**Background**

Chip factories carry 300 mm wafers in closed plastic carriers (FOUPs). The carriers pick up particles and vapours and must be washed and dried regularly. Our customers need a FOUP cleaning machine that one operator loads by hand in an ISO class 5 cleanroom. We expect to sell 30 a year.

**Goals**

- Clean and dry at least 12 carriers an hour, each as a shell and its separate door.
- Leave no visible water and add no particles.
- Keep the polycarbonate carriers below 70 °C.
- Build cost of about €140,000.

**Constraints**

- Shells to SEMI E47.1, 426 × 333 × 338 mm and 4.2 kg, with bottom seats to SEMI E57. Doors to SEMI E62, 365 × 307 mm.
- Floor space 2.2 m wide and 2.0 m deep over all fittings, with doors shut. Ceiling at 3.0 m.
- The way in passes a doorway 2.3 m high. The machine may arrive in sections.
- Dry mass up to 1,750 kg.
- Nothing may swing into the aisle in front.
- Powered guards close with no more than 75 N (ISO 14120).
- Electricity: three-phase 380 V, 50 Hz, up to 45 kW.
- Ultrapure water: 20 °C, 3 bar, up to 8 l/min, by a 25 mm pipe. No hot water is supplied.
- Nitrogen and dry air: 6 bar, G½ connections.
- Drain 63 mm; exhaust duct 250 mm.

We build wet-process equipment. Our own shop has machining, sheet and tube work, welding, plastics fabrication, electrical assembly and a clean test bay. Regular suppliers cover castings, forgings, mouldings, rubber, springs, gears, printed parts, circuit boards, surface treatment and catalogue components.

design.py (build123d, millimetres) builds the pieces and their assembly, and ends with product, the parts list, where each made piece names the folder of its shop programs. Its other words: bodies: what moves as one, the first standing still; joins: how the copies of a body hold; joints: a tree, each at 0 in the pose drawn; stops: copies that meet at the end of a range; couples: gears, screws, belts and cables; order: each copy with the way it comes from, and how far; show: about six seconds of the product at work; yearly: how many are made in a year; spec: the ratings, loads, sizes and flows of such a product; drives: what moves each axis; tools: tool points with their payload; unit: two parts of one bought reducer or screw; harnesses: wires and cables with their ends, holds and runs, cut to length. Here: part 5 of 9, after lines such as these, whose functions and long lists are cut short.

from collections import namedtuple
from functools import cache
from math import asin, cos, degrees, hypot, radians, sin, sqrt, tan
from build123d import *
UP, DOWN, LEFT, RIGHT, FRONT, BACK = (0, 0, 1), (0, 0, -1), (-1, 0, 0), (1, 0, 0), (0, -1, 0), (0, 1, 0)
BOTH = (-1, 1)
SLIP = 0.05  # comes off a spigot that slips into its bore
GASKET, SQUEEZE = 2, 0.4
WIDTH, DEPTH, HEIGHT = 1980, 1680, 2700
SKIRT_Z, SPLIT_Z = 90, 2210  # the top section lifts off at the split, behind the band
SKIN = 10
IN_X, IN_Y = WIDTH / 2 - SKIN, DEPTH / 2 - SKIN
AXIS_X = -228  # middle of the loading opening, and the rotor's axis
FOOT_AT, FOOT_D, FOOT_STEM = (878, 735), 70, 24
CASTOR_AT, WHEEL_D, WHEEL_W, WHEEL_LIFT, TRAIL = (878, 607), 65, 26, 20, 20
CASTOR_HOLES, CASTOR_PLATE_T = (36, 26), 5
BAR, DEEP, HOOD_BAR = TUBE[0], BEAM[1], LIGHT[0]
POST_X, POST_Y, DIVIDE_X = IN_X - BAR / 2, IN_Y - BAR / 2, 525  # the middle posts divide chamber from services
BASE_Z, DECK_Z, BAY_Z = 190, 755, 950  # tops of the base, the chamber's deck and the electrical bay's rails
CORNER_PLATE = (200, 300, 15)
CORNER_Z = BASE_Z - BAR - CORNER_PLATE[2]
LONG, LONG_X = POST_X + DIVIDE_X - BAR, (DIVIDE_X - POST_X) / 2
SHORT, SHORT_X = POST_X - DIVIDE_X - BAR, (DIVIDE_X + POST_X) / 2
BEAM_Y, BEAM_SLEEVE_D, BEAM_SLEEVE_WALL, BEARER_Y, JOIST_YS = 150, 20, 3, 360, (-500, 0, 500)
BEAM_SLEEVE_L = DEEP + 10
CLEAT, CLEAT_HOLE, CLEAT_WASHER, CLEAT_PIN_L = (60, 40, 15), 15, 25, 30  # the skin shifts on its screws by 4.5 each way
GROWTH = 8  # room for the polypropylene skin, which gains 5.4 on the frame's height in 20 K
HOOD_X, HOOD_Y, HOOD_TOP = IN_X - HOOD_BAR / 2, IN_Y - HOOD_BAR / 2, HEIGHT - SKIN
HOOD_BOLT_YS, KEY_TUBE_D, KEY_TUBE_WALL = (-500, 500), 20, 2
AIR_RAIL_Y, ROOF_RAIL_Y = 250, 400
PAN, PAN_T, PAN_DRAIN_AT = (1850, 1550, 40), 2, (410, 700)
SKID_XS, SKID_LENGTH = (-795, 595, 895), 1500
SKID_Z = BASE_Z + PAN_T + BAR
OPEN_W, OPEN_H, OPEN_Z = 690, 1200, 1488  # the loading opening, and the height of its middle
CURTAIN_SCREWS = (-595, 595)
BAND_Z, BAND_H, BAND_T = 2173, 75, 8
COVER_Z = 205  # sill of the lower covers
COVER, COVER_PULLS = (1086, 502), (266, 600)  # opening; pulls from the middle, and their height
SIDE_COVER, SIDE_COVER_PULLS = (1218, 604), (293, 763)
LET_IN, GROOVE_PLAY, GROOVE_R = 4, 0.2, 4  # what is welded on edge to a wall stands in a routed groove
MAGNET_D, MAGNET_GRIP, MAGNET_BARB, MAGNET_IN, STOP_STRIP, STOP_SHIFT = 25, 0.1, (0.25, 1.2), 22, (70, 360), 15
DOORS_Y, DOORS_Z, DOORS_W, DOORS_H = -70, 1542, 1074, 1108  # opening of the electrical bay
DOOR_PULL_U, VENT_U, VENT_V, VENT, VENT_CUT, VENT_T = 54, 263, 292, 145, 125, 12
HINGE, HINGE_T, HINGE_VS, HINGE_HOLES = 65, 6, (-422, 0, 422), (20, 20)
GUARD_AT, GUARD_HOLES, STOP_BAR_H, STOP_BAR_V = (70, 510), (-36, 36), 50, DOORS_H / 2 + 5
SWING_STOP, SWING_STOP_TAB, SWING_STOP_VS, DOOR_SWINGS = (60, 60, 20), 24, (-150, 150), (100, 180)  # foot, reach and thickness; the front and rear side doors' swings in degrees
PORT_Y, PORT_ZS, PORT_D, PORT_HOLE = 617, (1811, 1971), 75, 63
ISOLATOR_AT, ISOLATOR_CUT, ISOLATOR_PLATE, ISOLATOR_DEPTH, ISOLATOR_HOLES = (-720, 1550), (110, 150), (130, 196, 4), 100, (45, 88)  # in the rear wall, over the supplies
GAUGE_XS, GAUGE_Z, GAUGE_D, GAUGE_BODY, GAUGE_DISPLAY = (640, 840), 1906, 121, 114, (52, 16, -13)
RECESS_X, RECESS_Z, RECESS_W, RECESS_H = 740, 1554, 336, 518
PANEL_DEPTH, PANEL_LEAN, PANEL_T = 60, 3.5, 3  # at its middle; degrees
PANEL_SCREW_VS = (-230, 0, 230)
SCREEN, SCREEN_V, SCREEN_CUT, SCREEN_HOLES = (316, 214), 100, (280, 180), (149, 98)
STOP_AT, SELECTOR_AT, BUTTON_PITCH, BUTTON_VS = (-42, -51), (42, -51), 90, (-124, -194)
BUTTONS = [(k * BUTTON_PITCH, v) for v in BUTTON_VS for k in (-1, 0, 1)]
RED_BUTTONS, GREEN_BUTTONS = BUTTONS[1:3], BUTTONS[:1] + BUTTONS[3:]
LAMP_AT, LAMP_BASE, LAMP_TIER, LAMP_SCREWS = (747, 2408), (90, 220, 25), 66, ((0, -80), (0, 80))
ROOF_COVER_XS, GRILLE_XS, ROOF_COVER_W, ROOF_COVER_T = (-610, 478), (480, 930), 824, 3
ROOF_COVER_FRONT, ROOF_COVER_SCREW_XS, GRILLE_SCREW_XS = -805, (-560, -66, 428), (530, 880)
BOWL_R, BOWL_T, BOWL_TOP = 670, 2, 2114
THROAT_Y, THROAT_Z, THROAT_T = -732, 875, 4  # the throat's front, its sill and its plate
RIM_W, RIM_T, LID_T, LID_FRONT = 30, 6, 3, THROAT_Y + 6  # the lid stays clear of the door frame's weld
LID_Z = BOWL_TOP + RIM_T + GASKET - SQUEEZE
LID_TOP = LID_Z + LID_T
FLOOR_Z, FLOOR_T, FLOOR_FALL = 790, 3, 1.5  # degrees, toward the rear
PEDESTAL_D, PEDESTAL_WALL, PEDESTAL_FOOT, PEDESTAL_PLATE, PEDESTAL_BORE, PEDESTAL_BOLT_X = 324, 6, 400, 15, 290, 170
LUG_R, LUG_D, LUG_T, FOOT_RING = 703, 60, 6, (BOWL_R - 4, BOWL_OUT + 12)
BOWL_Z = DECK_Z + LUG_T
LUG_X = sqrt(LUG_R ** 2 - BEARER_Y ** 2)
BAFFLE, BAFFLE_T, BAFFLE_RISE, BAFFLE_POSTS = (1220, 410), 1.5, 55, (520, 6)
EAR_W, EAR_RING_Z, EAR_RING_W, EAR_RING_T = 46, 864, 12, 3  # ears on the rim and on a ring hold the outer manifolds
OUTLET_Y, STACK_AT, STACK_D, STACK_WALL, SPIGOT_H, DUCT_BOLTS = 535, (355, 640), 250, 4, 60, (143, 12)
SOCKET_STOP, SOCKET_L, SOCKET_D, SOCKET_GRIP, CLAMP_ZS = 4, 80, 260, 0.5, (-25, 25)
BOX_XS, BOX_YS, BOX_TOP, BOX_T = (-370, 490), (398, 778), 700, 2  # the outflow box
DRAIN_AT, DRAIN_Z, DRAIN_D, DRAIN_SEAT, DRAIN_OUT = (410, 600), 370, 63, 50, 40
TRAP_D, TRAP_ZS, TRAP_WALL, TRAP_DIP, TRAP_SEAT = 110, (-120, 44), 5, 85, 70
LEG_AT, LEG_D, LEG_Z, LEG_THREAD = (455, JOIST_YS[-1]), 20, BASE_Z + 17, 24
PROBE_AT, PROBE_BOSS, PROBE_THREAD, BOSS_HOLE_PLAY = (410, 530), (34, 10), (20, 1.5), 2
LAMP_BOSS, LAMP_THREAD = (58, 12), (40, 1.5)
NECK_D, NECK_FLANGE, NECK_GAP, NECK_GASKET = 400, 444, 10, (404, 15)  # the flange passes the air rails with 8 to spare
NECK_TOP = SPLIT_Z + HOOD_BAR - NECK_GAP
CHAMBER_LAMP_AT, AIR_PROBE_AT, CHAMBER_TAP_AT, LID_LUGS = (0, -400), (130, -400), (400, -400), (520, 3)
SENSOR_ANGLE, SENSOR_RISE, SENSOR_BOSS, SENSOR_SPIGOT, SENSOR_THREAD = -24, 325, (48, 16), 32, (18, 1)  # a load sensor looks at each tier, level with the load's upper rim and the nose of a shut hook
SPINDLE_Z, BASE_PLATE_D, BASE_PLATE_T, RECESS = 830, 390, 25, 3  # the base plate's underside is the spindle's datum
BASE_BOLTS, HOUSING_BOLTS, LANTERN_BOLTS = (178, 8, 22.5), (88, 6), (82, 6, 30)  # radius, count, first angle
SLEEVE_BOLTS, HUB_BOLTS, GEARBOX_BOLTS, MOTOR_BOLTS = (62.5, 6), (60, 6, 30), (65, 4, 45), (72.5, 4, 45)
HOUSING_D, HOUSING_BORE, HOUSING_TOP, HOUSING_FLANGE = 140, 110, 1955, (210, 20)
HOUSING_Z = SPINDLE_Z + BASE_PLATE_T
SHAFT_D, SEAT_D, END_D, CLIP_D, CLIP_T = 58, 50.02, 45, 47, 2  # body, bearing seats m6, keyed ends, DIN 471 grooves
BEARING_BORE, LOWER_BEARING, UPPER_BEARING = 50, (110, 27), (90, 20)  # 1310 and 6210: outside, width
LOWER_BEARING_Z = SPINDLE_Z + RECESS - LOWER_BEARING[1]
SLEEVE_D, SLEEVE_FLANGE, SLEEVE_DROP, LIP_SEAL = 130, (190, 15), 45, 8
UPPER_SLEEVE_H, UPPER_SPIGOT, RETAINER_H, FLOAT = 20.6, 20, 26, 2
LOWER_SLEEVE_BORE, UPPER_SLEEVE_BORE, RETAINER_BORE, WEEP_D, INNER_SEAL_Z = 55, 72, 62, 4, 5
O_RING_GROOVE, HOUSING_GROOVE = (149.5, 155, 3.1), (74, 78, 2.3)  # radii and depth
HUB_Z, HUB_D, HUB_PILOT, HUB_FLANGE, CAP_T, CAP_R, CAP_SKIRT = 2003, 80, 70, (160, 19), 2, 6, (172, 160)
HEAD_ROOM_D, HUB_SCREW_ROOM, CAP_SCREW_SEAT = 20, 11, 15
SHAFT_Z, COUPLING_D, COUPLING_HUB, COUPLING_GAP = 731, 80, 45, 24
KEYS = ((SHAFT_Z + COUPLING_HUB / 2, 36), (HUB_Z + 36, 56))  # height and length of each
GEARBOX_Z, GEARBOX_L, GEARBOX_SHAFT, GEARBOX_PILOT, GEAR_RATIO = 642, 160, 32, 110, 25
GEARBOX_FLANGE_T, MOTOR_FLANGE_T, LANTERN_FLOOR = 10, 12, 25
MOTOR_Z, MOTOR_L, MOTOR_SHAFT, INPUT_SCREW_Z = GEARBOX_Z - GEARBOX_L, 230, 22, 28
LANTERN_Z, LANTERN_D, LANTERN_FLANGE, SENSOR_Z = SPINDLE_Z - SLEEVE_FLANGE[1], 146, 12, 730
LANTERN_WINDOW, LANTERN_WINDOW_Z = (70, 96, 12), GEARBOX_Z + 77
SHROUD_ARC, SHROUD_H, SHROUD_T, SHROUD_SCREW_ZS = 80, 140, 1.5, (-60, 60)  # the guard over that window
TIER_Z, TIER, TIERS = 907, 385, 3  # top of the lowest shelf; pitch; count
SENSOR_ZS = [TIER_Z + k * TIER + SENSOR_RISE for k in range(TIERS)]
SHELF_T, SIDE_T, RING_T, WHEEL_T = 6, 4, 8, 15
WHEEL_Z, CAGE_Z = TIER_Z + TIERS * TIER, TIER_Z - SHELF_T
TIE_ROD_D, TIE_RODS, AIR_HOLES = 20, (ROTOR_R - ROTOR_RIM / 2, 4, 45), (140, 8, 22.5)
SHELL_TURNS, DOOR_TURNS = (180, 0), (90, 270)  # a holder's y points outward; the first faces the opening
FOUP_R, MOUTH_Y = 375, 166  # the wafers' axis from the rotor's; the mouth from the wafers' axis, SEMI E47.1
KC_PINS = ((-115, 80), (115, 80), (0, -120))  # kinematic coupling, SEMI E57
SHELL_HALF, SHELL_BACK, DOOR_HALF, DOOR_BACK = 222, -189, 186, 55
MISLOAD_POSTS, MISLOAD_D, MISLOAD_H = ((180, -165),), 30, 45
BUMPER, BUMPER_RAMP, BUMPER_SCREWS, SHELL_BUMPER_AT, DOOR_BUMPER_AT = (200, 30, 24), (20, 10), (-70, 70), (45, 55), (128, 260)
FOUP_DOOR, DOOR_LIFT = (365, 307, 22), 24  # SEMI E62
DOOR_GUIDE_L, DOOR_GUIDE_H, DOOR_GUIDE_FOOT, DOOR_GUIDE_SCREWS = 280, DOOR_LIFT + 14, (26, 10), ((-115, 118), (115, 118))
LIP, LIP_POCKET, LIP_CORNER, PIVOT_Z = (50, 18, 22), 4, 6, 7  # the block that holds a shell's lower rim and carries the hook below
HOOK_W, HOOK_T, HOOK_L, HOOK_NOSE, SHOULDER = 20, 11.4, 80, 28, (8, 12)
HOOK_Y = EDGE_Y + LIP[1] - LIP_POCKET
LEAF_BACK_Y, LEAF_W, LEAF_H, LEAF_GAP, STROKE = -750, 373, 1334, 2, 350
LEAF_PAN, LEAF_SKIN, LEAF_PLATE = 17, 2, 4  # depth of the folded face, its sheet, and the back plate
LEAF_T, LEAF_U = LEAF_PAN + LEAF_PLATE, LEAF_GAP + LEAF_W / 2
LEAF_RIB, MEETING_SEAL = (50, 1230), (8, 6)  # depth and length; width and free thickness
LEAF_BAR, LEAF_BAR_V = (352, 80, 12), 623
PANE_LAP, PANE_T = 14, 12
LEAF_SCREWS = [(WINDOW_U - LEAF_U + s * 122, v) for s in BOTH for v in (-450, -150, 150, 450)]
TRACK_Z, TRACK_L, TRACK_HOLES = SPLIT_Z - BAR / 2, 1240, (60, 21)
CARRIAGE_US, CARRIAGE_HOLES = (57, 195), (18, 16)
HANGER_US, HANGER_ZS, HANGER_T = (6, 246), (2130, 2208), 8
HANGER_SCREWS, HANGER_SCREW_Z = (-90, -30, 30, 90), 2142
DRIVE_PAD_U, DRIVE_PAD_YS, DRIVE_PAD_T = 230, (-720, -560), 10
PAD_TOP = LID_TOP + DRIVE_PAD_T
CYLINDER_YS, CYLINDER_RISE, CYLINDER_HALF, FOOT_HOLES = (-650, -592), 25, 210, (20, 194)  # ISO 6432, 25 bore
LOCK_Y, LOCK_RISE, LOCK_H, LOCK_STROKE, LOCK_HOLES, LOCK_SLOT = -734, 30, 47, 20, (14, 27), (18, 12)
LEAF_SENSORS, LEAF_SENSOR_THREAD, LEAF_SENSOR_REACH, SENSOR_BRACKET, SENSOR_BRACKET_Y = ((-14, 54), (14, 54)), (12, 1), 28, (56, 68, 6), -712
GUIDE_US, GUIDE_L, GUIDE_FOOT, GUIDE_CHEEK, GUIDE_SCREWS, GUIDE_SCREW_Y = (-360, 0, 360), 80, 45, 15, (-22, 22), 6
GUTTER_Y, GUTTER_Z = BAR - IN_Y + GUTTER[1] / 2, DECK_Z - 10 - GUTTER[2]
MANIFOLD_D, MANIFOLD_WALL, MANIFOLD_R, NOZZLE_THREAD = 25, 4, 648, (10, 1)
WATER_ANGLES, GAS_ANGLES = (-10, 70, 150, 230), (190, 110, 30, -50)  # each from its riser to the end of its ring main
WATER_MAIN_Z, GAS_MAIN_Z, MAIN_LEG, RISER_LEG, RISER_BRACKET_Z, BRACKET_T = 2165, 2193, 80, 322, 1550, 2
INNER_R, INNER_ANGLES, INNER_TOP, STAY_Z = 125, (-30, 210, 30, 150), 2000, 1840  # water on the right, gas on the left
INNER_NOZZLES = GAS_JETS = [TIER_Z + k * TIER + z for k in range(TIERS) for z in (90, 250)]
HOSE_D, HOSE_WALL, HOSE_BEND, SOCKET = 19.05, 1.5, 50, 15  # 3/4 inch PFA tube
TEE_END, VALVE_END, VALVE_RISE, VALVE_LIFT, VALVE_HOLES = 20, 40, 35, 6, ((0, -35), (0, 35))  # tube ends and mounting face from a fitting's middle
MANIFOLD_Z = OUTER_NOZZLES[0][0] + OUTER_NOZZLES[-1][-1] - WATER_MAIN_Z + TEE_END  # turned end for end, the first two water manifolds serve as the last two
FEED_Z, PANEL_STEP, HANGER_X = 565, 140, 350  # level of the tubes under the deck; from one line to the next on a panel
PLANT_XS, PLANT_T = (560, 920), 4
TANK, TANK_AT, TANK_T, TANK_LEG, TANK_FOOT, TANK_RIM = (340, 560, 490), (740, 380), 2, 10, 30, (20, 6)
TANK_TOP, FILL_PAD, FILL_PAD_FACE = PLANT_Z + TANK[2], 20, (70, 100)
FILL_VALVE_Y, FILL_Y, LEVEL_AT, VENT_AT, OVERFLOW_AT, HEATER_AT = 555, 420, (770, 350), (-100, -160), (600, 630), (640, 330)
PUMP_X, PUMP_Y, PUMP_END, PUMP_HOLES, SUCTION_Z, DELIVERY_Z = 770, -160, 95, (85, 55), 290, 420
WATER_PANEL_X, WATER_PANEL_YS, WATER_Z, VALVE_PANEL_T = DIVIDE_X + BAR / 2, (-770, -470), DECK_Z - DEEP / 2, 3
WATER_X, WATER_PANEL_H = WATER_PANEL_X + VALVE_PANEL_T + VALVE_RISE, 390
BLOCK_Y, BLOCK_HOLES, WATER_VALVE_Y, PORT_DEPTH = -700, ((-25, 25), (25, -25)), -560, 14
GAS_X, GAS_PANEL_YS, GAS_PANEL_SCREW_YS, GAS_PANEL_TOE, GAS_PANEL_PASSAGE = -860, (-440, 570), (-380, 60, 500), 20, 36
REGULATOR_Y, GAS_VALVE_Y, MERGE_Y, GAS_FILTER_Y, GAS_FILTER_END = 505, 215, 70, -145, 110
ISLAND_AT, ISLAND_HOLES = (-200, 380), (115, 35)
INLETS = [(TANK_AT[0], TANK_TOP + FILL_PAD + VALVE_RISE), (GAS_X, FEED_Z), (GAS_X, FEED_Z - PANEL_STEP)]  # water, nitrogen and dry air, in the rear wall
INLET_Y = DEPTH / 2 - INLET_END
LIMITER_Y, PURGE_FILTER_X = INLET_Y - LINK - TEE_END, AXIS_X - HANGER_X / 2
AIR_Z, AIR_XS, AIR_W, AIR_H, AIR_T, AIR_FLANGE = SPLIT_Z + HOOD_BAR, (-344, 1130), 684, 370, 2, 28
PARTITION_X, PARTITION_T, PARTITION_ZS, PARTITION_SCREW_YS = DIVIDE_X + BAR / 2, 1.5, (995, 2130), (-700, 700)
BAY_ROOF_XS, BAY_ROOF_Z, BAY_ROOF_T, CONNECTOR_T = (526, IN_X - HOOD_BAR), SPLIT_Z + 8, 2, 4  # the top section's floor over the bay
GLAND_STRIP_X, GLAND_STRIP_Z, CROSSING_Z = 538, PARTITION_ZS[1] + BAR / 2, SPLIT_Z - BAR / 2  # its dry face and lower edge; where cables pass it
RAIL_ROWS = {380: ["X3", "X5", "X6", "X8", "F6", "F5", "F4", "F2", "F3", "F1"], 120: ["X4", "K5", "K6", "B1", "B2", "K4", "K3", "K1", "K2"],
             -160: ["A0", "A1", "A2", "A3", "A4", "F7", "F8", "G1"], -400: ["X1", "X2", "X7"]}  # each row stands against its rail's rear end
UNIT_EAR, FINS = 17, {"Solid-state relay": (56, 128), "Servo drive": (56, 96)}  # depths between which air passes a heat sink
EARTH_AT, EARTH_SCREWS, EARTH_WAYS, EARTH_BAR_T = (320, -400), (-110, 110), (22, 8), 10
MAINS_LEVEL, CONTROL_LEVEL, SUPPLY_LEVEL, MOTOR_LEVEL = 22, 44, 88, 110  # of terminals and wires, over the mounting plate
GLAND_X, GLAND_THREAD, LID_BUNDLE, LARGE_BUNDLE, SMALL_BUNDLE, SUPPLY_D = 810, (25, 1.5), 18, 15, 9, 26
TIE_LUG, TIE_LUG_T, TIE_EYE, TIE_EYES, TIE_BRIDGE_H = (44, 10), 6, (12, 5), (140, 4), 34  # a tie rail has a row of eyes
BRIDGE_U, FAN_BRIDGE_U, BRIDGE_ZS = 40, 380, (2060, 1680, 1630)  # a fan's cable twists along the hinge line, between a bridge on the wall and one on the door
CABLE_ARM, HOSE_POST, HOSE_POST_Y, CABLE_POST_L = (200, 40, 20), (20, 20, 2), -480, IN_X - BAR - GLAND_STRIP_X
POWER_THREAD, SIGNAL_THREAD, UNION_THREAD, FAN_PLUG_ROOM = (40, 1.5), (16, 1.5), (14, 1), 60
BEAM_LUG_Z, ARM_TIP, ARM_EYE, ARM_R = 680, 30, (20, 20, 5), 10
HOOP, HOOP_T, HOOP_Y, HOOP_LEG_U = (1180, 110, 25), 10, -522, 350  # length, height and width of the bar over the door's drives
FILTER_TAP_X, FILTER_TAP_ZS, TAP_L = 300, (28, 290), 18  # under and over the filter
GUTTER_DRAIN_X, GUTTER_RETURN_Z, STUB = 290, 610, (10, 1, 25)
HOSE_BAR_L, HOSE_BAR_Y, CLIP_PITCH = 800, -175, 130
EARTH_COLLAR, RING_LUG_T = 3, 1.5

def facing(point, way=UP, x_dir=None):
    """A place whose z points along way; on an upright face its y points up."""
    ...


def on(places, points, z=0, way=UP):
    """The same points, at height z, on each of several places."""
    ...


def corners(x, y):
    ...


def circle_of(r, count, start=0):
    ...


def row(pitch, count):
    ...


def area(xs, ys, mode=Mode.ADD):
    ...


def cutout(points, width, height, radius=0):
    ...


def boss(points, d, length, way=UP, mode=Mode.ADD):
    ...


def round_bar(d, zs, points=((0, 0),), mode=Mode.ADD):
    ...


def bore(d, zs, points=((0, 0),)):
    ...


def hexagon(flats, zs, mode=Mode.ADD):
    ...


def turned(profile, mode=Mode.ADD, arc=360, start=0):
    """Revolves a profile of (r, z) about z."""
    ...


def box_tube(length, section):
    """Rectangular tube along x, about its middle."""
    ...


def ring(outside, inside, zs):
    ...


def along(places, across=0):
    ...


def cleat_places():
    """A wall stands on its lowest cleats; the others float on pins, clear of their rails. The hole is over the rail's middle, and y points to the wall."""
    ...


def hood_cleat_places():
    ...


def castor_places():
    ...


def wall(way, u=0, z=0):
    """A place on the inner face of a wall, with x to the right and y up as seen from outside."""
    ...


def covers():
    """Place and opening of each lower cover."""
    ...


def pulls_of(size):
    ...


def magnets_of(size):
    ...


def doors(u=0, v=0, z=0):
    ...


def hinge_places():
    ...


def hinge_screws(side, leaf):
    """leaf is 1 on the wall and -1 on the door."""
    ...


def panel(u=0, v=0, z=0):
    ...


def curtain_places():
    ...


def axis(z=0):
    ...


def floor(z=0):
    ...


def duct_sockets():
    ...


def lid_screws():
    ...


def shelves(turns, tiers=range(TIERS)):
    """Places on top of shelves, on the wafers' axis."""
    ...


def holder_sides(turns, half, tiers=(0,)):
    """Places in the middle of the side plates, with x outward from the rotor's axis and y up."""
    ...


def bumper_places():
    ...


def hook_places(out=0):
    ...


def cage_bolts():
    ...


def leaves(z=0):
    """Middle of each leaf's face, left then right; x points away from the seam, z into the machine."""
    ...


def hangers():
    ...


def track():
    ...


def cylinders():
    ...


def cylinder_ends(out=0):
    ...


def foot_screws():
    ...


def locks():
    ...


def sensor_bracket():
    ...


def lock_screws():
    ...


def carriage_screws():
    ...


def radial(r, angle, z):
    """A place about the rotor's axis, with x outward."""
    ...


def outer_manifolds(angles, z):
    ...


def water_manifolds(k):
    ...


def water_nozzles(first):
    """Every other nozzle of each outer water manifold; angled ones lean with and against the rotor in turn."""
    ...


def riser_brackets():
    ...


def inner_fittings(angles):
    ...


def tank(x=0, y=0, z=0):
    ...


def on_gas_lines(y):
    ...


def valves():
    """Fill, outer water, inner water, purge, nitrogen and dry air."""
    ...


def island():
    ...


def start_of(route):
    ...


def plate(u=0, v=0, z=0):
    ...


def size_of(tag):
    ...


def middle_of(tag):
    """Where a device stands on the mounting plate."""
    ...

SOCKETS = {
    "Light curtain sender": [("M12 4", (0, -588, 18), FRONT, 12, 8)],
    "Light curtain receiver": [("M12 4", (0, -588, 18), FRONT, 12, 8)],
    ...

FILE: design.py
TIE_BRIDGES = {
    **{f"jamb {k}": ("Right wall-1", (IN_X + LET_IN, DOORS_Y + s * (DOORS_W / 2 + BRIDGE_U), BRIDGE_ZS[0]), LEFT, DOWN) for k, s in enumerate(BOTH, 1)},
    **{f"{name} {k}": (door, (IN_X + LET_IN, DOORS_Y + s * u, z), LEFT, way) for k, s, door in ((1, -1, "Front side door-1"), (2, 1, "Rear side door-1"))
       for name, u, z, way in (("door", DOORS_W / 2 - BRIDGE_U, BRIDGE_ZS[1], DOWN), ("fan", FAN_BRIDGE_U, BRIDGE_ZS[2], BACK))},
}
EARTH_STUDS = {"Upper side rail-3": ((POST_X, 330, BAY_Z - BAR), DOWN), "Upper side rail-2": ((IN_X - BAR, 560, CROSSING_Z), LEFT), "Rear bay roof-1": ((890, 710, BAY_ROOF_Z), DOWN)}


def sockets(name):
    for _, mouth, out, *size in SOCKETS[name]:
        if size:
            boss([mouth], *size, -Vector(out))


def drive_outlets():
    """For the motor's power and its encoder, under the servo drive."""
    u, v = middle_of("T1")
    return [plate(u + s * 20, v - size_of("T1")[1] / 2 + UNIT_EAR, MOTOR_LEVEL).position for s in BOTH]


def glands():
    """In the bay's floor: deck, plant and water heater; motor, encoder and earth."""
    spots = [(GLAND_X, DOORS_Y + middle_of(tag)[0]) for tag in RAIL_ROWS[-400]] + [(at.X, at.Y) for at in drive_outlets()] + [(GLAND_X - 50, DOORS_Y + EARTH_AT[0] + row(*EARTH_WAYS)[-1])]
    return [Pos(x, y, BAY_Z + PARTITION_T) for x, y in spots]


def crossing(y):
    """A place on the wet side of the gland strip."""
    return facing((GLAND_STRIP_X - CONNECTOR_T, y, CROSSING_Z), LEFT)


def tie_eyes(spots, height, t):
    """A strip on edge; a cable tie goes through each eye and round the bridge over it."""
    with BuildSketch(Plane.XZ) as s:
        area((spots[0] - TIE_LUG[0] / 2, spots[-1] + TIE_LUG[0] / 2), (0, height))
        fillet(s.vertices().group_by(Axis.Y)[-1], 4)
        cutout(along(spots), TIE_EYE[0], 2 * (height - TIE_EYE[1]))
    extrude(s.sketch, t / 2, both=True)


@cache
def make_tie_lug():
    with BuildPart() as p:
        tie_eyes([0], TIE_LUG[1], TIE_LUG_T)
    return p.part


@cache
def make_tie_rail():
    with BuildPart() as p:
        tie_eyes(row(*TIE_EYES), TIE_LUG[1], TIE_LUG_T)
    return p.part


@cache
def make_tie_bridge():
    with BuildPart() as p:
        tie_eyes([0], TIE_BRIDGE_H, SKIN)
    return p.part


@cache
def make_cable_arm():
    # welded on the right wall
    with BuildPart() as p:
        with BuildSketch() as s:
            area((-CABLE_ARM[0], LET_IN), (-CABLE_ARM[1] / 2, CABLE_ARM[1] / 2))
            fillet(s.vertices().group_by(Axis.X)[0], ARM_R)
            cutout([(ARM_TIP + ARM_EYE[0] / 2 - CABLE_ARM[0], 0)], *ARM_EYE)
        extrude(amount=-CABLE_ARM[2])
    return p.part


@cache
def make_hose_post():
    with BuildPart() as p:
        box_tube(SPLIT_Z - BAR - DECK_Z, HOSE_POST)
    return p.part


@cache
def make_sensor_post():
    with BuildPart() as p:
        box_tube(PARTITION_ZS[1] - PARTITION_ZS[0] - BAR, HOSE_POST)
    return p.part


@cache
def make_cable_post():
    # one stands on the plant plate, one hangs beside the motor, and one crosses the top of the electrical bay
    with BuildPart() as p:
        box_tube(CABLE_POST_L, HOSE_POST)
    return p.part


@cache
def make_cable_bar():
    # under the electrical bay's floor, it carries what crosses the water plant
    with BuildPart() as p:
        box_tube(2 * POST_Y, HOSE_POST)
    return p.part


@cache
def make_hose_bar():
    # under the spindle beams, it keeps the gutter's drain hose from sagging
    with BuildPart() as p:
        box_tube(HOSE_BAR_L, HOSE_POST)
    return p.part


@cache
def make_cable_hoop():
    # keeps cables and hoses clear of the door's drive arms
    with BuildPart() as p:
        length, height, width = HOOP
        with BuildSketch() as s:
            area((-length / 2, length / 2), (height - width, height))
            with Locations(*along((-HOOP_LEG_U, HOOP_LEG_U), height / 2)):
                Rectangle(2 * width, height)
            fillet(s.vertices().filter_by_position(Axis.Y, 1, height), 6)
        extrude(amount=HOOP_T / 2, both=True)
    return p.part


@cache
def make_gland(bundle):
    with BuildPart() as p:
        round_bar(GLAND_THREAD[0], (-9, 0))
        hexagon(29, (0, 5))
        turned([(0, 5), (12.5, 5), (12.5, 9), (15, 9), (15, 22), (11, 28), (0, 28)])
        bore(bundle, (-9, 28))
        bore(19, (-9, 9))
    return p.part


@cache
def make_fan_socket():
    with BuildPart() as p:
        round_bar(GLAND_THREAD[0], (-12, 0))
        hexagon(29, (0, 5))
        round_bar(23, (5, 20))
    return p.part


@cache
def make_power_socket():
    with BuildPart() as p:
        round_bar(POWER_THREAD[0], (-28, 0))
        hexagon(46, (0, 8))
        turned([(0, 8), (20, 8), (20, 30), (13, 40), (0, 40)])
    return p.part


@cache
def make_signal_socket():
    with BuildPart() as p:
        round_bar(12, (-22, 18))
        round_bar(SIGNAL_THREAD[0], (-10, 0))
        hexagon(19, (0, 6))
    return p.part


@cache
def make_hose_union():
    with BuildPart() as p:
        round_bar(12, (-TAP_L, TAP_L))
        round_bar(UNION_THREAD[0], (-12, 0))
        hexagon(17, (0, 5))
        bore(4, (-TAP_L, TAP_L))
    return p.part


@cache
def make_pressure_tap():
    with BuildPart() as p:
        round_bar(5, (-4, 0))
        hexagon(10, (0, 6))
        round_bar(10, (6, TAP_L))
        bore(2.5, (-4, TAP_L))
    return p.part


@cache
def make_hose_stub():
    with BuildPart() as p:
        ring(STUB[0], STUB[0] - 2 * STUB[1], (-PAN_T, STUB[2]))
    return p.part


@cache
def make_earth_stud():
    with BuildPart() as p:
        round_bar(14, (0, EARTH_COLLAR))
        round_bar(6, (EARTH_COLLAR, 16))
    return p.part


# ---- Where each copy stands

PLACES = {
    # Cabinet, frame and feet
    "Post": [Pos(x, s * POST_Y, (SPLIT_Z + BASE_Z - BAR) / 2) * Rot(0, 90, 0) for x in (-POST_X, DIVIDE_X, POST_X) for s in BOTH],
    "Long rail": [*(Pos(LONG_X, s * POST_Y, BASE_Z - BAR / 2) for s in BOTH), Pos(LONG_X, POST_Y, DECK_Z - BAR / 2), facing((LONG_X, POST_Y, SPLIT_Z - BAR / 2), DOWN)],
    "Sill rail": [Pos(LONG_X, -POST_Y, DECK_Z - BAR / 2)],
    "Head rail": [Pos(LONG_X, -POST_Y, SPLIT_Z - BAR / 2)],
    "Short rail": [facing((SHORT_X, s * POST_Y, z - BAR / 2), way) for s in BOTH for z, way in ((BASE_Z, UP), (BAY_Z, UP), (SPLIT_Z, DOWN))],
    "Side rail": [facing((s * POST_X, 0, BASE_Z - BAR / 2), UP, BACK) for s in BOTH],
    "Upper side rail": [facing((s * POST_X, 0, z - BAR / 2), UP, (0, -s, 0)) for s, z in ((-1, SPLIT_Z), (1, SPLIT_Z), (1, BAY_Z))],
    "Partition rail": [facing((DIVIDE_X, 0, z), UP, BACK) for z in PARTITION_ZS],
    "Left deck beam": [facing((-POST_X, 0, DECK_Z - DEEP / 2), UP, BACK)],
    "Right deck beam": [facing((DIVIDE_X, 0, DECK_Z - DEEP / 2), UP, BACK)],
    "Spindle beam": [Pos(LONG_X, s * BEAM_Y, DECK_Z - DEEP / 2) for s in BOTH],
    "Beam sleeve": on([axis(DECK_Z)], corners(PEDESTAL_BOLT_X, BEAM_Y)),
    "Bearer": [Pos(LONG_X, s * BEARER_Y, DECK_Z - BAR / 2) for s in BOTH],
    "Joist": [Pos(0, y, BASE_Z - BAR / 2) for y in JOIST_YS],
    "Corner plate": [facing((i * IN_X, j * IN_Y, CORNER_Z + CORNER_PLATE[2] / 2), (0, 0, i * j), (i, 0, 0)) for i, j in corners(1, 1)],
    "Leak pan": [Pos(0, 0, BASE_Z)],
    "Skid": [facing((x, 0, SKID_Z - BAR / 2), UP, BACK) for x in SKID_XS[1:]],
    "Gas skid": [facing((SKID_XS[0], 0, SKID_Z - BAR / 2), UP, BACK)],
    "Levelling foot": [Pos(x, y) for x, y in corners(*FOOT_AT)],
    "Foot nut": [facing((x, y, CORNER_Z), DOWN) for x, y in corners(*FOOT_AT)],
    "Castor fork": castor_places(),
    "Castor wheel": [facing((x, y, WHEEL_LIFT + WHEEL_D / 2), RIGHT) for x, y in corners(*CASTOR_AT)],
    "Castor screw": on(castor_places(), corners(*CASTOR_HOLES), -CASTOR_PLATE_T, DOWN),
    "Hood post": [Pos(x, y, (SPLIT_Z + HOOD_TOP) / 2) * Rot(0, 90, 0) for x, y in corners(HOOD_X, HOOD_Y)],
    "Lifting socket": [Pos(x, y, HEIGHT) for x, y in corners(HOOD_X, HOOD_Y)],
    "Hood long rail": [Pos(0, s * HOOD_Y, SPLIT_Z + HOOD_BAR / 2) for s in BOTH],
    "Hood top rail": [Pos(0, s * HOOD_Y, HOOD_TOP - HOOD_BAR / 2) for s in BOTH],
    "Hood side rail": [facing((s * HOOD_X, 0, HOOD_TOP - HOOD_BAR / 2), DOWN, BACK) for s in BOTH],
    "Hood foot rail": [facing((s * HOOD_X, 0, SPLIT_Z + HOOD_BAR / 2), UP, BACK) for s in BOTH],
    "Air rail": [Pos(0, s * AIR_RAIL_Y, SPLIT_Z + HOOD_BAR / 2) for s in BOTH],
    "Roof rail": [Pos(0, s * ROOF_RAIL_Y, HOOD_TOP - HOOD_BAR / 2) for s in BOTH],
    "Hood bolt": [Pos(s * HOOD_X, y, SPLIT_Z + HOOD_BAR) for s in BOTH for y in HOOD_BOLT_YS],

    "Access tube": [Pos(s * HOOD_X, y, AIR_Z) for s in BOTH for y in HOOD_BOLT_YS],
    # Skin, covers, side doors and controls
    "Front wall": [wall(FRONT)],
    "Rear wall": [wall(BACK)],
    "Left wall": [wall(LEFT)],
    "Right wall": [wall(RIGHT)],
    "Cleat": cleat_places(),
    "Cleat pin": on([at for at in cleat_places() if at.position.Z > COVER_Z], [(0, 0)], -GROWTH),
    "Cleat screw": on([at for at in cleat_places() if at.position.Z < COVER_Z], [(0, 0)], CLEAT[2]),
    "Hood cleat": hood_cleat_places(),
    "Hood cleat screw": on(hood_cleat_places(), [(0, 0)], CLEAT[2]),
    "Hood front wall": [wall(FRONT, 0, SPLIT_Z)],
    "Hood rear wall": [wall(BACK, 0, SPLIT_Z)],
    "Hood side wall": [wall(way, 0, SPLIT_Z) for way in (LEFT, RIGHT)],
    "Long band": on([wall(FRONT), wall(BACK)], [(0, BAND_Z + BAND_H / 2)], SKIN),
    "Side band": on([wall(LEFT), wall(RIGHT)], [(0, BAND_Z + BAND_H / 2)], SKIN),
    "Roof": [Pos(0, 0, HOOD_TOP)],
    "Roof cover": [Pos(0, 0, HOOD_TOP)],
    "Intake grille": [Pos(sum(GRILLE_XS) / 2, 0, HOOD_TOP + AIR_T)],
    "Roof cover screw": [Pos(x, s * ROOF_RAIL_Y, HOOD_TOP + ROOF_COVER_T) for x in ROOF_COVER_SCREW_XS for s in BOTH],
    "Grille screw": [Pos(x, s * ROOF_RAIL_Y, HOOD_TOP + AIR_T + ROOF_COVER_T) for x in GRILLE_SCREW_XS for s in BOTH],
    "Jamb": [facing((AXIS_X + s * OPEN_W / 2, -IN_Y, OPEN_Z), (s, 0, 0), (0, 0, -s)) for s in BOTH],
    "Sill": [Pos(AXIS_X, -IN_Y, z) for z in (OPEN_Z - OPEN_H / 2 - SKIN, OPEN_Z + OPEN_H / 2)],
    "Light curtain sender": curtain_places()[:1],
    "Light curtain receiver": curtain_places()[1:],
    "Curtain screw": on(curtain_places(), [(0, v) for v in CURTAIN_SCREWS], 2),
    "Recess cheek": [facing((RECESS_X + s * (RECESS_W + SKIN) / 2, -IN_Y, RECESS_Z), RIGHT) for s in BOTH],
    "Recess head": [Pos(RECESS_X, -IN_Y, RECESS_Z + RECESS_H / 2)],
    "Recess sill": [Pos(RECESS_X, -IN_Y, RECESS_Z - RECESS_H / 2 - SKIN)],
    "Control panel": [panel()],
    "Panel screw": on([panel()], [(s * (RECESS_W + SKIN) / 2, v) for s in BOTH for v in PANEL_SCREW_VS], -PANEL_T, DOWN),
    "Touch screen": [panel(0, SCREEN_V)],
    "Screen screw": on([panel(0, SCREEN_V)], corners(*SCREEN_HOLES), -PANEL_T, DOWN),
    "Green button body": on([panel()], GREEN_BUTTONS),
    "Green button": on([panel()], GREEN_BUTTONS),
    "Red button body": on([panel()], RED_BUTTONS),
    "Red button": on([panel()], RED_BUTTONS),
    "Stop button body": [panel(*STOP_AT)],
    "Stop mushroom": [panel(*STOP_AT)],
    "Selector body": [panel(*SELECTOR_AT)],
    "Selector knob": [panel(*SELECTOR_AT) * Rot(0, 0, 45)],
    "Switch nut": on([panel()], [STOP_AT, SELECTOR_AT, *BUTTONS], -PANEL_T, DOWN),
    "Gauge": on([wall(FRONT)], along(GAUGE_XS, GAUGE_Z), SKIN),
    "Gauge display": on([wall(FRONT)], along(GAUGE_XS, GAUGE_Z), SKIN),
    "Gauge nut": on([wall(FRONT)], along(GAUGE_XS, GAUGE_Z), 0, DOWN),
    "Lamp base": on([wall(FRONT)], [LAMP_AT], SKIN),
    "Red lens": on([wall(FRONT, *LAMP_AT)], [(0, LAMP_TIER)], SKIN + LAMP_BASE[2]),
    "Yellow lens": on([wall(FRONT, *LAMP_AT)], [(0, 0)], SKIN + LAMP_BASE[2]),
    "Green lens": on([wall(FRONT, *LAMP_AT)], [(0, -LAMP_TIER)], SKIN + LAMP_BASE[2]),
    "Lamp screw": on([wall(FRONT, *LAMP_AT)], LAMP_SCREWS, 0, DOWN),
    "Lower cover": [at for at, size in covers() if size == COVER],
    "Side cover": [at for at, size in covers() if size == SIDE_COVER],
    "Cover stop": [at * Rot(0, 0, turn) * Pos(size[0] / 2 - MAGNET_IN, 0) for at, size in covers() for turn in (0, 180)],
    "Cover magnet": [spot for at, size in covers() for spot in on([at], magnets_of(size), -5)],
    "Strike disc": [spot for at, size in covers() for spot in on([at], magnets_of(size), 3, DOWN)],
    "Cover pull": [spot for at, size in covers() for spot in on([at], pulls_of(size), SKIN)],
    "Front side door": [doors()],
    "Rear side door": [doors()],
    "Door pull": [doors(s * DOOR_PULL_U, 0, SKIN) * Rot(0, 0, 90 * s) for s in BOTH],
    "Hinge wall half": hinge_places(),
    "Hinge door half": hinge_places(),
    "Hinge wall screw": on([doors()], hinge_screws(-1, 1) + hinge_screws(1, 1), SKIN + HINGE_T),
    "Hinge door screw": on([doors()], hinge_screws(-1, -1) + hinge_screws(1, -1), SKIN + HINGE_T),
    "Filter fan": [doors(s * VENT_U, VENT_V, SKIN) for s in BOTH],
    "Door stop bar": [doors(0, s * STOP_BAR_V) for s in BOTH],
    "Swing stop": [doors(-DOORS_W / 2, v, SKIN) * Rot(0, 0, 180) for v in SWING_STOP_VS],
    "Guard lock": [doors(s * GUARD_AT[0], GUARD_AT[1]) for s in BOTH],
    "Guard lock screw": on([doors(s * GUARD_AT[0], STOP_BAR_V) for s in BOTH], along(GUARD_HOLES), -SKIN - 4, DOWN),
    "Guard armature": [doors(s * GUARD_AT[0], GUARD_AT[1]) for s in BOTH],
    "Armature screw": on([doors(s * GUARD_AT[0], GUARD_AT[1]) for s in BOTH], along(GUARD_HOLES), -2, DOWN),
    "Cable port": on([wall(RIGHT)], [(PORT_Y, PORT_ZS[0])], SKIN),
    "Supply port": on([wall(RIGHT)], [(PORT_Y, PORT_ZS[1])], SKIN),
    "Isolator": on([wall(BACK)], [ISOLATOR_AT], SKIN),
    "Isolator handle": on([wall(BACK)], [ISOLATOR_AT], SKIN + ISOLATOR_PLATE[2]),
    "Isolator screw": on([wall(BACK, *ISOLATOR_AT)], corners(*ISOLATOR_HOLES), SKIN + ISOLATOR_PLATE[2]),
    # Chamber, drain and exhaust
    "Bowl wall": [axis(BOWL_Z)],
    "Bowl floor": [floor()],
    "Throat side": [facing((AXIS_X + s * (OPEN_W + THROAT_T) / 2, THROAT_Y, THROAT_Z), RIGHT) for s in BOTH],
    "Throat sill": [axis(THROAT_Z)],
    "Bowl rim": [axis(BOWL_TOP)],
    "Manifold ring": [axis(EAR_RING_Z)],
    "Lid gasket": [axis(BOWL_TOP + RIM_T - SQUEEZE / 2)],
    "Door frame": [facing((AXIS_X, THROAT_Y, OPEN_Z), FRONT)],
    "Door seal": [facing((AXIS_X, THROAT_Y, OPEN_Z), FRONT)],
    "Pedestal foot": [axis(DECK_Z)],
    "Pedestal": [axis(DECK_Z + PEDESTAL_PLATE)],
    "Pedestal flange": [axis(SPINDLE_Z)],
    "Pedestal washer": on([axis()], corners(PEDESTAL_BOLT_X, BEAM_Y), DECK_Z - BEAM_SLEEVE_L, DOWN),
    "Pedestal bolt": on([axis()], corners(PEDESTAL_BOLT_X, BEAM_Y), DECK_Z - BEAM_SLEEVE_L - 2.5, DOWN),
    "Bowl foot": [axis(DECK_Z)],
    "Lug screw": on([axis(DECK_Z)], corners(LUG_X, BEARER_Y), LUG_T),
    "Baffle post": on([floor(FLOOR_T / 2)], circle_of(*BAFFLE_POSTS)),
    "Baffle": [floor(FLOOR_T / 2 + BAFFLE_RISE)],
    "Baffle screw": on([floor(FLOOR_T / 2 + BAFFLE_RISE)], circle_of(*BAFFLE_POSTS), BAFFLE_T),
    "Chamber lid": [axis(LID_Z)],
    "Lifting lug": [radial(LID_LUGS[0], 360 * k / LID_LUGS[1], LID_TOP) for k in range(LID_LUGS[1])],
    "Lid screw": on([axis(LID_TOP)], lid_screws()),
    "Air neck": [axis(LID_TOP)],
    "Neck flange": [axis(NECK_TOP)],
    "Neck gasket": [axis(NECK_TOP - NECK_GAP / 4)],
    "Outlet tube": [Pos(AXIS_X, OUTLET_Y, BOX_TOP)],
    "Outflow trough": [Pos(BOX_XS[0], BOX_YS[0], BOX_TOP)],
    "Outflow back": [facing((BOX_XS[0], BOX_YS[1], BOX_TOP), FRONT)],
    "Outflow front": [facing((BOX_XS[0], BOX_YS[0] + BOX_T, BOX_TOP), FRONT)],
    "Outflow top": [Pos(BOX_XS[0], BOX_YS[0], BOX_TOP)],
    "Outflow leg": [Pos(*LEG_AT, LEG_Z)],
    "Leg screw": [facing((*LEG_AT, BASE_Z + PAN_T + 5.3), DOWN)],
    "Probe boss": [facing((PROBE_AT[0], BOX_YS[0], PROBE_AT[1]), FRONT), *on([axis(LID_TOP)], [AIR_PROBE_AT])],
    "Resistivity probe": [facing((PROBE_AT[0], BOX_YS[0] - PROBE_BOSS[1], PROBE_AT[1]), FRONT)],
    "Sensor boss": on([radial(BOWL_R, SENSOR_ANGLE, z) for z in SENSOR_ZS], [(SENSOR_BOSS[1], 0)], 0, LEFT),
    "Load sensor": on([radial(BOWL_R, SENSOR_ANGLE, z) for z in SENSOR_ZS], [(SENSOR_BOSS[1], 0)], 0, RIGHT),
    "Gas port": [Pos(*STACK_AT, BOX_TOP)],
    "Lower stack": [Pos(*STACK_AT, BOX_TOP + SPIGOT_H + SOCKET_STOP)],
    "Upper stack": [Pos(*STACK_AT, SPLIT_Z)],
    "Duct socket": duct_sockets()[:1],
    "Expansion socket": duct_sockets()[1:],
    "Duct clamp": [at * Pos(0, 0, z) for at in duct_sockets() for z in CLAMP_ZS][:-1],
    "Drain stub": [Pos(*DRAIN_AT, DRAIN_Z + DRAIN_SEAT)],
    "Drain trap": [Pos(*DRAIN_AT, DRAIN_Z)],
    "Drain pipe": [facing((DRAIN_AT[0], DRAIN_AT[1] + TRAP_SEAT, DRAIN_Z), BACK)],
    "Lamp boss": on([axis(LID_TOP)], [CHAMBER_LAMP_AT]),
    "Chamber lamp": on([axis(LID_TOP)], [CHAMBER_LAMP_AT], LAMP_BOSS[1]),
    "Air probe": on([axis(LID_TOP)], [AIR_PROBE_AT], PROBE_BOSS[1]),
    # Spindle and drive
    "Base plate": [axis(SPINDLE_Z)],
    "Base O-ring": [axis(SPINDLE_Z + O_RING_GROOVE[2] / 2)],
    "Housing O-ring": [axis(HOUSING_Z - HOUSING_GROOVE[2] / 2)],
    "Base screw": on([axis(HOUSING_Z)], circle_of(*BASE_BOLTS)),
    "Spindle housing": [axis(HOUSING_Z)],
    "Housing flange": [axis(HOUSING_Z)],
    "Housing screw": on([axis(HOUSING_Z)], circle_of(*HOUSING_BOLTS), HOUSING_FLANGE[1]),
    "Shaft": [axis(SHAFT_Z)],
    "Coupling key": [axis(KEYS[0][0])],
    "Hub key": [axis(KEYS[1][0])],
    "Circlip": [axis(LOWER_BEARING_Z - CLIP_T), axis(HOUSING_TOP + UPPER_BEARING[1])],
    "Lower bearing inner": [axis(LOWER_BEARING_Z)],
    "Lower bearing outer": [axis(LOWER_BEARING_Z)],
    "Upper bearing inner": [axis(HOUSING_TOP)],
    "Upper bearing outer": [axis(HOUSING_TOP)],
    "Lower sleeve": [axis(SPINDLE_Z)],
    "Upper sleeve": [axis(HOUSING_TOP)],
    "Seal retainer": [axis(HOUSING_TOP + UPPER_SLEEVE_H)],
    "Retainer screw": on([axis(HOUSING_TOP + UPPER_SLEEVE_H)], circle_of(*SLEEVE_BOLTS), RETAINER_H),
    "Lower seal": [axis(SPINDLE_Z - SLEEVE_DROP)],
    "Inner seal": [axis(HOUSING_TOP + UPPER_SLEEVE_H + INNER_SEAL_Z)],
    "Bearing washer": [axis(HOUSING_TOP - FLOAT)],
    "Top seal": [axis(HOUSING_TOP + UPPER_SLEEVE_H + RETAINER_H - LIP_SEAL)],
    "Rotor hub": [axis(HUB_Z)],
    "Splash cap": [axis(WHEEL_Z - CAP_T)],
    "Hub screw": on([axis(WHEEL_Z)], circle_of(*HUB_BOLTS), WHEEL_T),
    "Rotor cap": [axis(WHEEL_Z + WHEEL_T)],
    "Cap screw": [axis(WHEEL_Z + WHEEL_T + CAP_SCREW_SEAT)],
    "Lantern": [axis(LANTERN_Z)],
    "Lantern screw": on([axis(LANTERN_Z)], circle_of(*LANTERN_BOLTS), -LANTERN_FLANGE, DOWN),
    "Coupling guard": [axis(LANTERN_WINDOW_Z)],
    "Coupling guard screw": [facing((AXIS_X - LANTERN_D / 2 - SHROUD_T, 0, LANTERN_WINDOW_Z + z), LEFT) for z in SHROUD_SCREW_ZS],
    "Upper coupling hub": [facing((AXIS_X, 0, SHAFT_Z), DOWN)],
    "Lower coupling hub": [axis(SHAFT_Z - COUPLING_GAP)],
    "Coupling spider": [axis(SHAFT_Z - COUPLING_GAP)],
    "Coupling set screw": [facing((AXIS_X, (END_D - SLIP) / 2 + 16, SHAFT_Z + COUPLING_HUB / 2), BACK), facing((AXIS_X, (SLIP - GEARBOX_SHAFT) / 2 - 16, SHAFT_Z - COUPLING_GAP - COUPLING_HUB / 2), FRONT)],
    "Gearbox case": [axis(GEARBOX_Z)],
    "Gearbox output": [axis(GEARBOX_Z)],
    "Gearbox input": [axis(MOTOR_Z)],
    "Input set screw": [facing((AXIS_X, MOTOR_SHAFT / 2 + 12, MOTOR_Z + INPUT_SCREW_Z), BACK)],
    "Gearbox screw": on([axis(GEARBOX_Z)], circle_of(*GEARBOX_BOLTS), -GEARBOX_FLANGE_T, DOWN),
    "Motor case": [axis(MOTOR_Z)],
    "Motor shaft": [axis(MOTOR_Z)],
    "Motor screw": on([axis(MOTOR_Z)], circle_of(*MOTOR_BOLTS), -MOTOR_FLANGE_T, DOWN),
    "Vibration sensor": [facing((AXIS_X + LANTERN_D / 2, 0, SENSOR_Z), RIGHT)],
    # Rotor and its load
    "Rotor wheel": [axis(WHEEL_Z)],
    "Bottom ring": [axis(CAGE_Z - RING_T)],
    "Tie rod": on([axis(CAGE_Z)], circle_of(*TIE_RODS)),
    "Tie rod screw": on([axis(WHEEL_Z)], circle_of(*TIE_RODS), WHEEL_T) + on([axis(CAGE_Z)], circle_of(*TIE_RODS), -RING_T, DOWN),
    "Wheel screw": on([axis(WHEEL_Z)], cage_bolts(), WHEEL_T),
    "Ring screw": on([axis(CAGE_Z)], cage_bolts(), -RING_T, DOWN),
    "Shell shelf": shelves(SHELL_TURNS, range(TIERS + 1)),
    "Shell side": holder_sides(SHELL_TURNS, SHELL_HALF),
    "Door shelf": shelves(DOOR_TURNS, range(TIERS + 1)),
    "Door side": holder_sides(DOOR_TURNS, DOOR_HALF),
    "Coupling pin": on(shelves(SHELL_TURNS), KC_PINS),
    "Misload post": on(shelves(SHELL_TURNS), MISLOAD_POSTS),
    "Misload screw": on(shelves(SHELL_TURNS), MISLOAD_POSTS, MISLOAD_H),
    "Bumper": bumper_places(),
    "Bumper screw": on(bumper_places(), along(BUMPER_SCREWS), -SIDE_T, DOWN),
    "Door guide": shelves(DOOR_TURNS),
    "Door guide screw": on(shelves(DOOR_TURNS), DOOR_GUIDE_SCREWS, 10),
    "Lip block": hook_places() + [at * facing((0, HOOK_Y, PIVOT_Z), BACK) for at in shelves(SHELL_TURNS, [0])],
    "Hook": hook_places(),
    "Hook washer": hook_places(HOOK_T),
    "Hook screw": hook_places(),
    "FOUP shell": shelves(SHELL_TURNS),
    "FOUP door": [at * facing((0, MOUTH_Y, DOOR_LIFT + FOUP_DOOR[1] / 2), FRONT) for at in shelves(DOOR_TURNS)],
    # Loading door
    "Leaf face": leaves(),
    "Leaf back": leaves(LEAF_PAN),
    "Leaf bar": [at * Rot(turn, 0, 0) * Pos(0, LEAF_BAR_V) for at in leaves(LEAF_PAN - LEAF_BAR[2] / 2) for turn in (0, 180)],
    "Leaf standoff": on(leaves(LEAF_SKIN), LEAF_SCREWS),
    "Leaf screw": on(leaves(LEAF_T), LEAF_SCREWS),
    "Pane": leaves((LEAF_PAN + LEAF_SKIN - PANE_T) / 2),
    "Pane gasket": leaves(LEAF_SKIN) + leaves(LEAF_PAN - GASKET),
    "Meeting seal": [facing((AXIS_X, LEAF_BACK_Y - MEETING_SEAL[0] / 2, OPEN_Z), LEFT)],
    "Door track": [track()],
    "Track screw": on([track()], along(row(*TRACK_HOLES)), 9),
    "Carriage": on([track()], along([-s * u for s in BOTH for u in CARRIAGE_US])),
    "Leaf hanger": hangers(),
    "Carriage screw": on(hangers(), carriage_screws(), HANGER_T),
    "Hanger screw": on(hangers(), along(HANGER_SCREWS, HANGER_SCREW_Z - TRACK_Z), HANGER_T),
    "Drive arm": [facing((AXIS_X + s * (HANGER_US[1] + HANGER_T / 2), LEAF_BACK_Y, PAD_TOP + CYLINDER_RISE), RIGHT) for s in BOTH],
    "Drive pad": [Pos(AXIS_X, DRIVE_PAD_YS[0], LID_TOP)],
    "Door cylinder": cylinders(),
    "Door rod": cylinders(),
    "Rod bush": [at * facing((0, 0, HANGER_US[1] + HANGER_T / 2), way) for at in cylinders() for way in (DOWN, UP)],
    "Cylinder foot": cylinder_ends(),
    "Cylinder nut": cylinder_ends(4),
    "Cylinder foot screw": on([axis(PAD_TOP)], foot_screws(), 4),
    "Lock cylinder": locks(),
    "Lock pin": locks(),
    "Lock screw": on([axis(PAD_TOP)], lock_screws(), LOCK_H),
    "Sensor bracket": [sensor_bracket()],
    "Leaf sensor": on([sensor_bracket()], LEAF_SENSORS),
    "Leaf guide": [Pos(AXIS_X + u, -POST_Y, DECK_Z) for u in GUIDE_US],
    "Leaf guide screw": [Pos(AXIS_X + u + a, GUIDE_SCREW_Y - POST_Y, DECK_Z + GUIDE_FOOT) for u in GUIDE_US for a in GUIDE_SCREWS],
    "Door gutter": [Pos(AXIS_X, GUTTER_Y, GUTTER_Z)],
    # Manifolds, water plant and gas panel
    "Water manifold": water_manifolds(0),
    "Offset water manifold": water_manifolds(1),
    "Gas manifold": outer_manifolds(GAS_ANGLES, MANIFOLD_Z),
    "Inner manifold": [radial(INNER_R, a, FEED_Z + TEE_END) for a in INNER_ANGLES],
    "Manifold cap": on(outer_manifolds(GAS_ANGLES, MANIFOLD_Z), [(0, 0)], 0, DOWN) + [radial(INNER_R, a, INNER_TOP) for a in INNER_ANGLES],
    "Weep cap": on(outer_manifolds(WATER_ANGLES, MANIFOLD_Z), [(0, 0)], 0, DOWN),
    "Manifold stay": [axis(STAY_Z)],
    "Straight nozzle": water_nozzles(0),
    "Angled nozzle": water_nozzles(1),
    "Gas jet": [at for z in GAS_JETS for at in on(outer_manifolds(GAS_ANGLES, z), [(-MANIFOLD_D / 2, 0)], 0, LEFT)],
    "Inner nozzle": on([radial(INNER_R, a, z) for a in INNER_ANGLES[::2] for z in INNER_NOZZLES], [(MANIFOLD_D / 2, 0)], 0, RIGHT),
    "Inner jet": on([radial(INNER_R, a, z) for a in INNER_ANGLES[1::2] for z in INNER_NOZZLES], [(MANIFOLD_D / 2, 0)], 0, RIGHT),
    "Main tee": [at * Rot(0, 0, 90) for at in outer_manifolds(WATER_ANGLES[:-1], WATER_MAIN_Z) + outer_manifolds(GAS_ANGLES[:-1], GAS_MAIN_Z)],
    "Main elbow": [radial(MANIFOLD_R, WATER_ANGLES[-1], WATER_MAIN_Z) * Rot(0, 0, -90), radial(MANIFOLD_R, GAS_ANGLES[-1], GAS_MAIN_Z) * Rot(0, 0, 90)],
    "Inner tee": inner_fittings(INNER_ANGLES[:2]),
    "Inner elbow": inner_fittings(INNER_ANGLES[2:]),
    "Gas tee": [facing((GAS_X, y, FEED_Z), way, FRONT) for y, way in ((BEARER_Y, LEFT), (MERGE_Y, UP), (-BEARER_Y, LEFT))],
    "Main tube": [radial(0, (a + b) / 2, z) for angles, z in ((WATER_ANGLES, WATER_MAIN_Z), (GAS_ANGLES, GAS_MAIN_Z)) for a, b in zip(angles, angles[1:])],
    "Short tube": [facing((WATER_X, WATER_VALVE_Y - VALVE_END, WATER_Z), FRONT)],
    "Link tube": [*(facing((GAS_X, y, FEED_Z), FRONT) for y in (REGULATOR_Y - VALVE_END, BEARER_Y - TEE_END, GAS_VALVE_Y - VALVE_END, MERGE_Y - TEE_END, GAS_FILTER_Y - GAS_FILTER_END)), *on(inner_fittings(INNER_ANGLES[2:]), [(TEE_END, 0)], 0, RIGHT), facing((TANK_AT[0] - TANK[0] / 2 - SOCKET, *OVERFLOW_AT), LEFT),
                  *(facing((INLETS[0][0], y, INLETS[0][1]), FRONT) for y in (INLET_Y, LIMITER_Y - TEE_END))],
    "Long tube": [facing((GAS_X, REGULATOR_Y - VALVE_END, INLETS[2][1]), FRONT)],
    "Inlet tube": [facing((x, INLET_Y, z), FRONT) for x, z in INLETS[1:]],
    "Suction tube": [facing((PUMP_X, PUMP_Y + PUMP_END, SUCTION_Z), BACK)],
    "Purge feed tube": [facing((GAS_X + TEE_END, BEARER_Y, FEED_Z), RIGHT)],
    "Fill tube": [start_of("fill")],
    "Delivery tube": [start_of("delivery")],
    "Filtered tube": [start_of("filtered")],
    "Valve tube": [Pos(WATER_X, BLOCK_Y, WATER_Z) * Rot(0, turn, 0) * Pos(0, 0, VALVE_RISE + SOCKET) for turn in (0, 180)],
    "Water riser": [start_of("water riser")],
    "Inner water tube": [start_of("inner water")],
    "Purge tube": [start_of("purge")],
    "Dry air tube": [start_of("dry air")],
    "Gas riser": [start_of("gas riser")],
    "Inner gas tube": [start_of("inner gas")],
    "Tube hanger": on([axis(FEED_Z)], [*corners(HANGER_X, BEARER_Y), (0, BEARER_Y)]),
    "Riser bracket": riser_brackets(),
    "Riser grommet": on(riser_brackets(), [(0, 0)], BRACKET_T),
    "Overflow grommet": [facing((BOX_XS[1], *OVERFLOW_AT), RIGHT)],
    "Fill grommet": [Pos(TANK_AT[0], FILL_Y, TANK_TOP)],
    "Water inlet": [facing((x, DEPTH / 2, z), BACK) for x, z in INLETS[:1]],
    "Gas inlet": [facing((x, DEPTH / 2, z), BACK) for x, z in INLETS[1:]],
    "Inlet nut": [facing((x, IN_Y, z), FRONT) for x, z in INLETS],
    "Valve body": valves(),
    "Valve stem": valves(),
    "Valve screw": on(valves(), VALVE_HOLES, 8 - VALVE_RISE),
    "Regulator": on_gas_lines(REGULATOR_Y),
    "Regulator screw": on(on_gas_lines(REGULATOR_Y), VALVE_HOLES, 8 - VALVE_RISE),
    "Gas filter": [facing((GAS_X, GAS_FILTER_Y, FEED_Z), FRONT), facing((PURGE_FILTER_X, BEARER_Y, FEED_Z), RIGHT)],
    "Flow limiter": [facing((INLETS[0][0], LIMITER_Y, INLETS[0][1]), FRONT)],
    "Gas panel": [Pos(SKID_XS[0], 0, SKID_Z)],
    "Gas panel screw": [*(Pos(SKID_XS[0], y, SKID_Z + VALVE_PANEL_T) for y in GAS_PANEL_SCREW_YS), *(facing((SKID_XS[0], s * BEAM_Y, DECK_Z - DEEP - VALVE_PANEL_T), DOWN) for s in BOTH)],
    "Valve island": [island()],
    "Island screw": on([island()], corners(*ISLAND_HOLES), 22),
    "Plant plate": [Pos(sum(PLANT_XS) / 2, 0, SKID_Z)],
    "Tank trough": [tank()],
    "Tank side": [tank()],
    "Tank back": [tank()],
    "Tank front": [tank()],
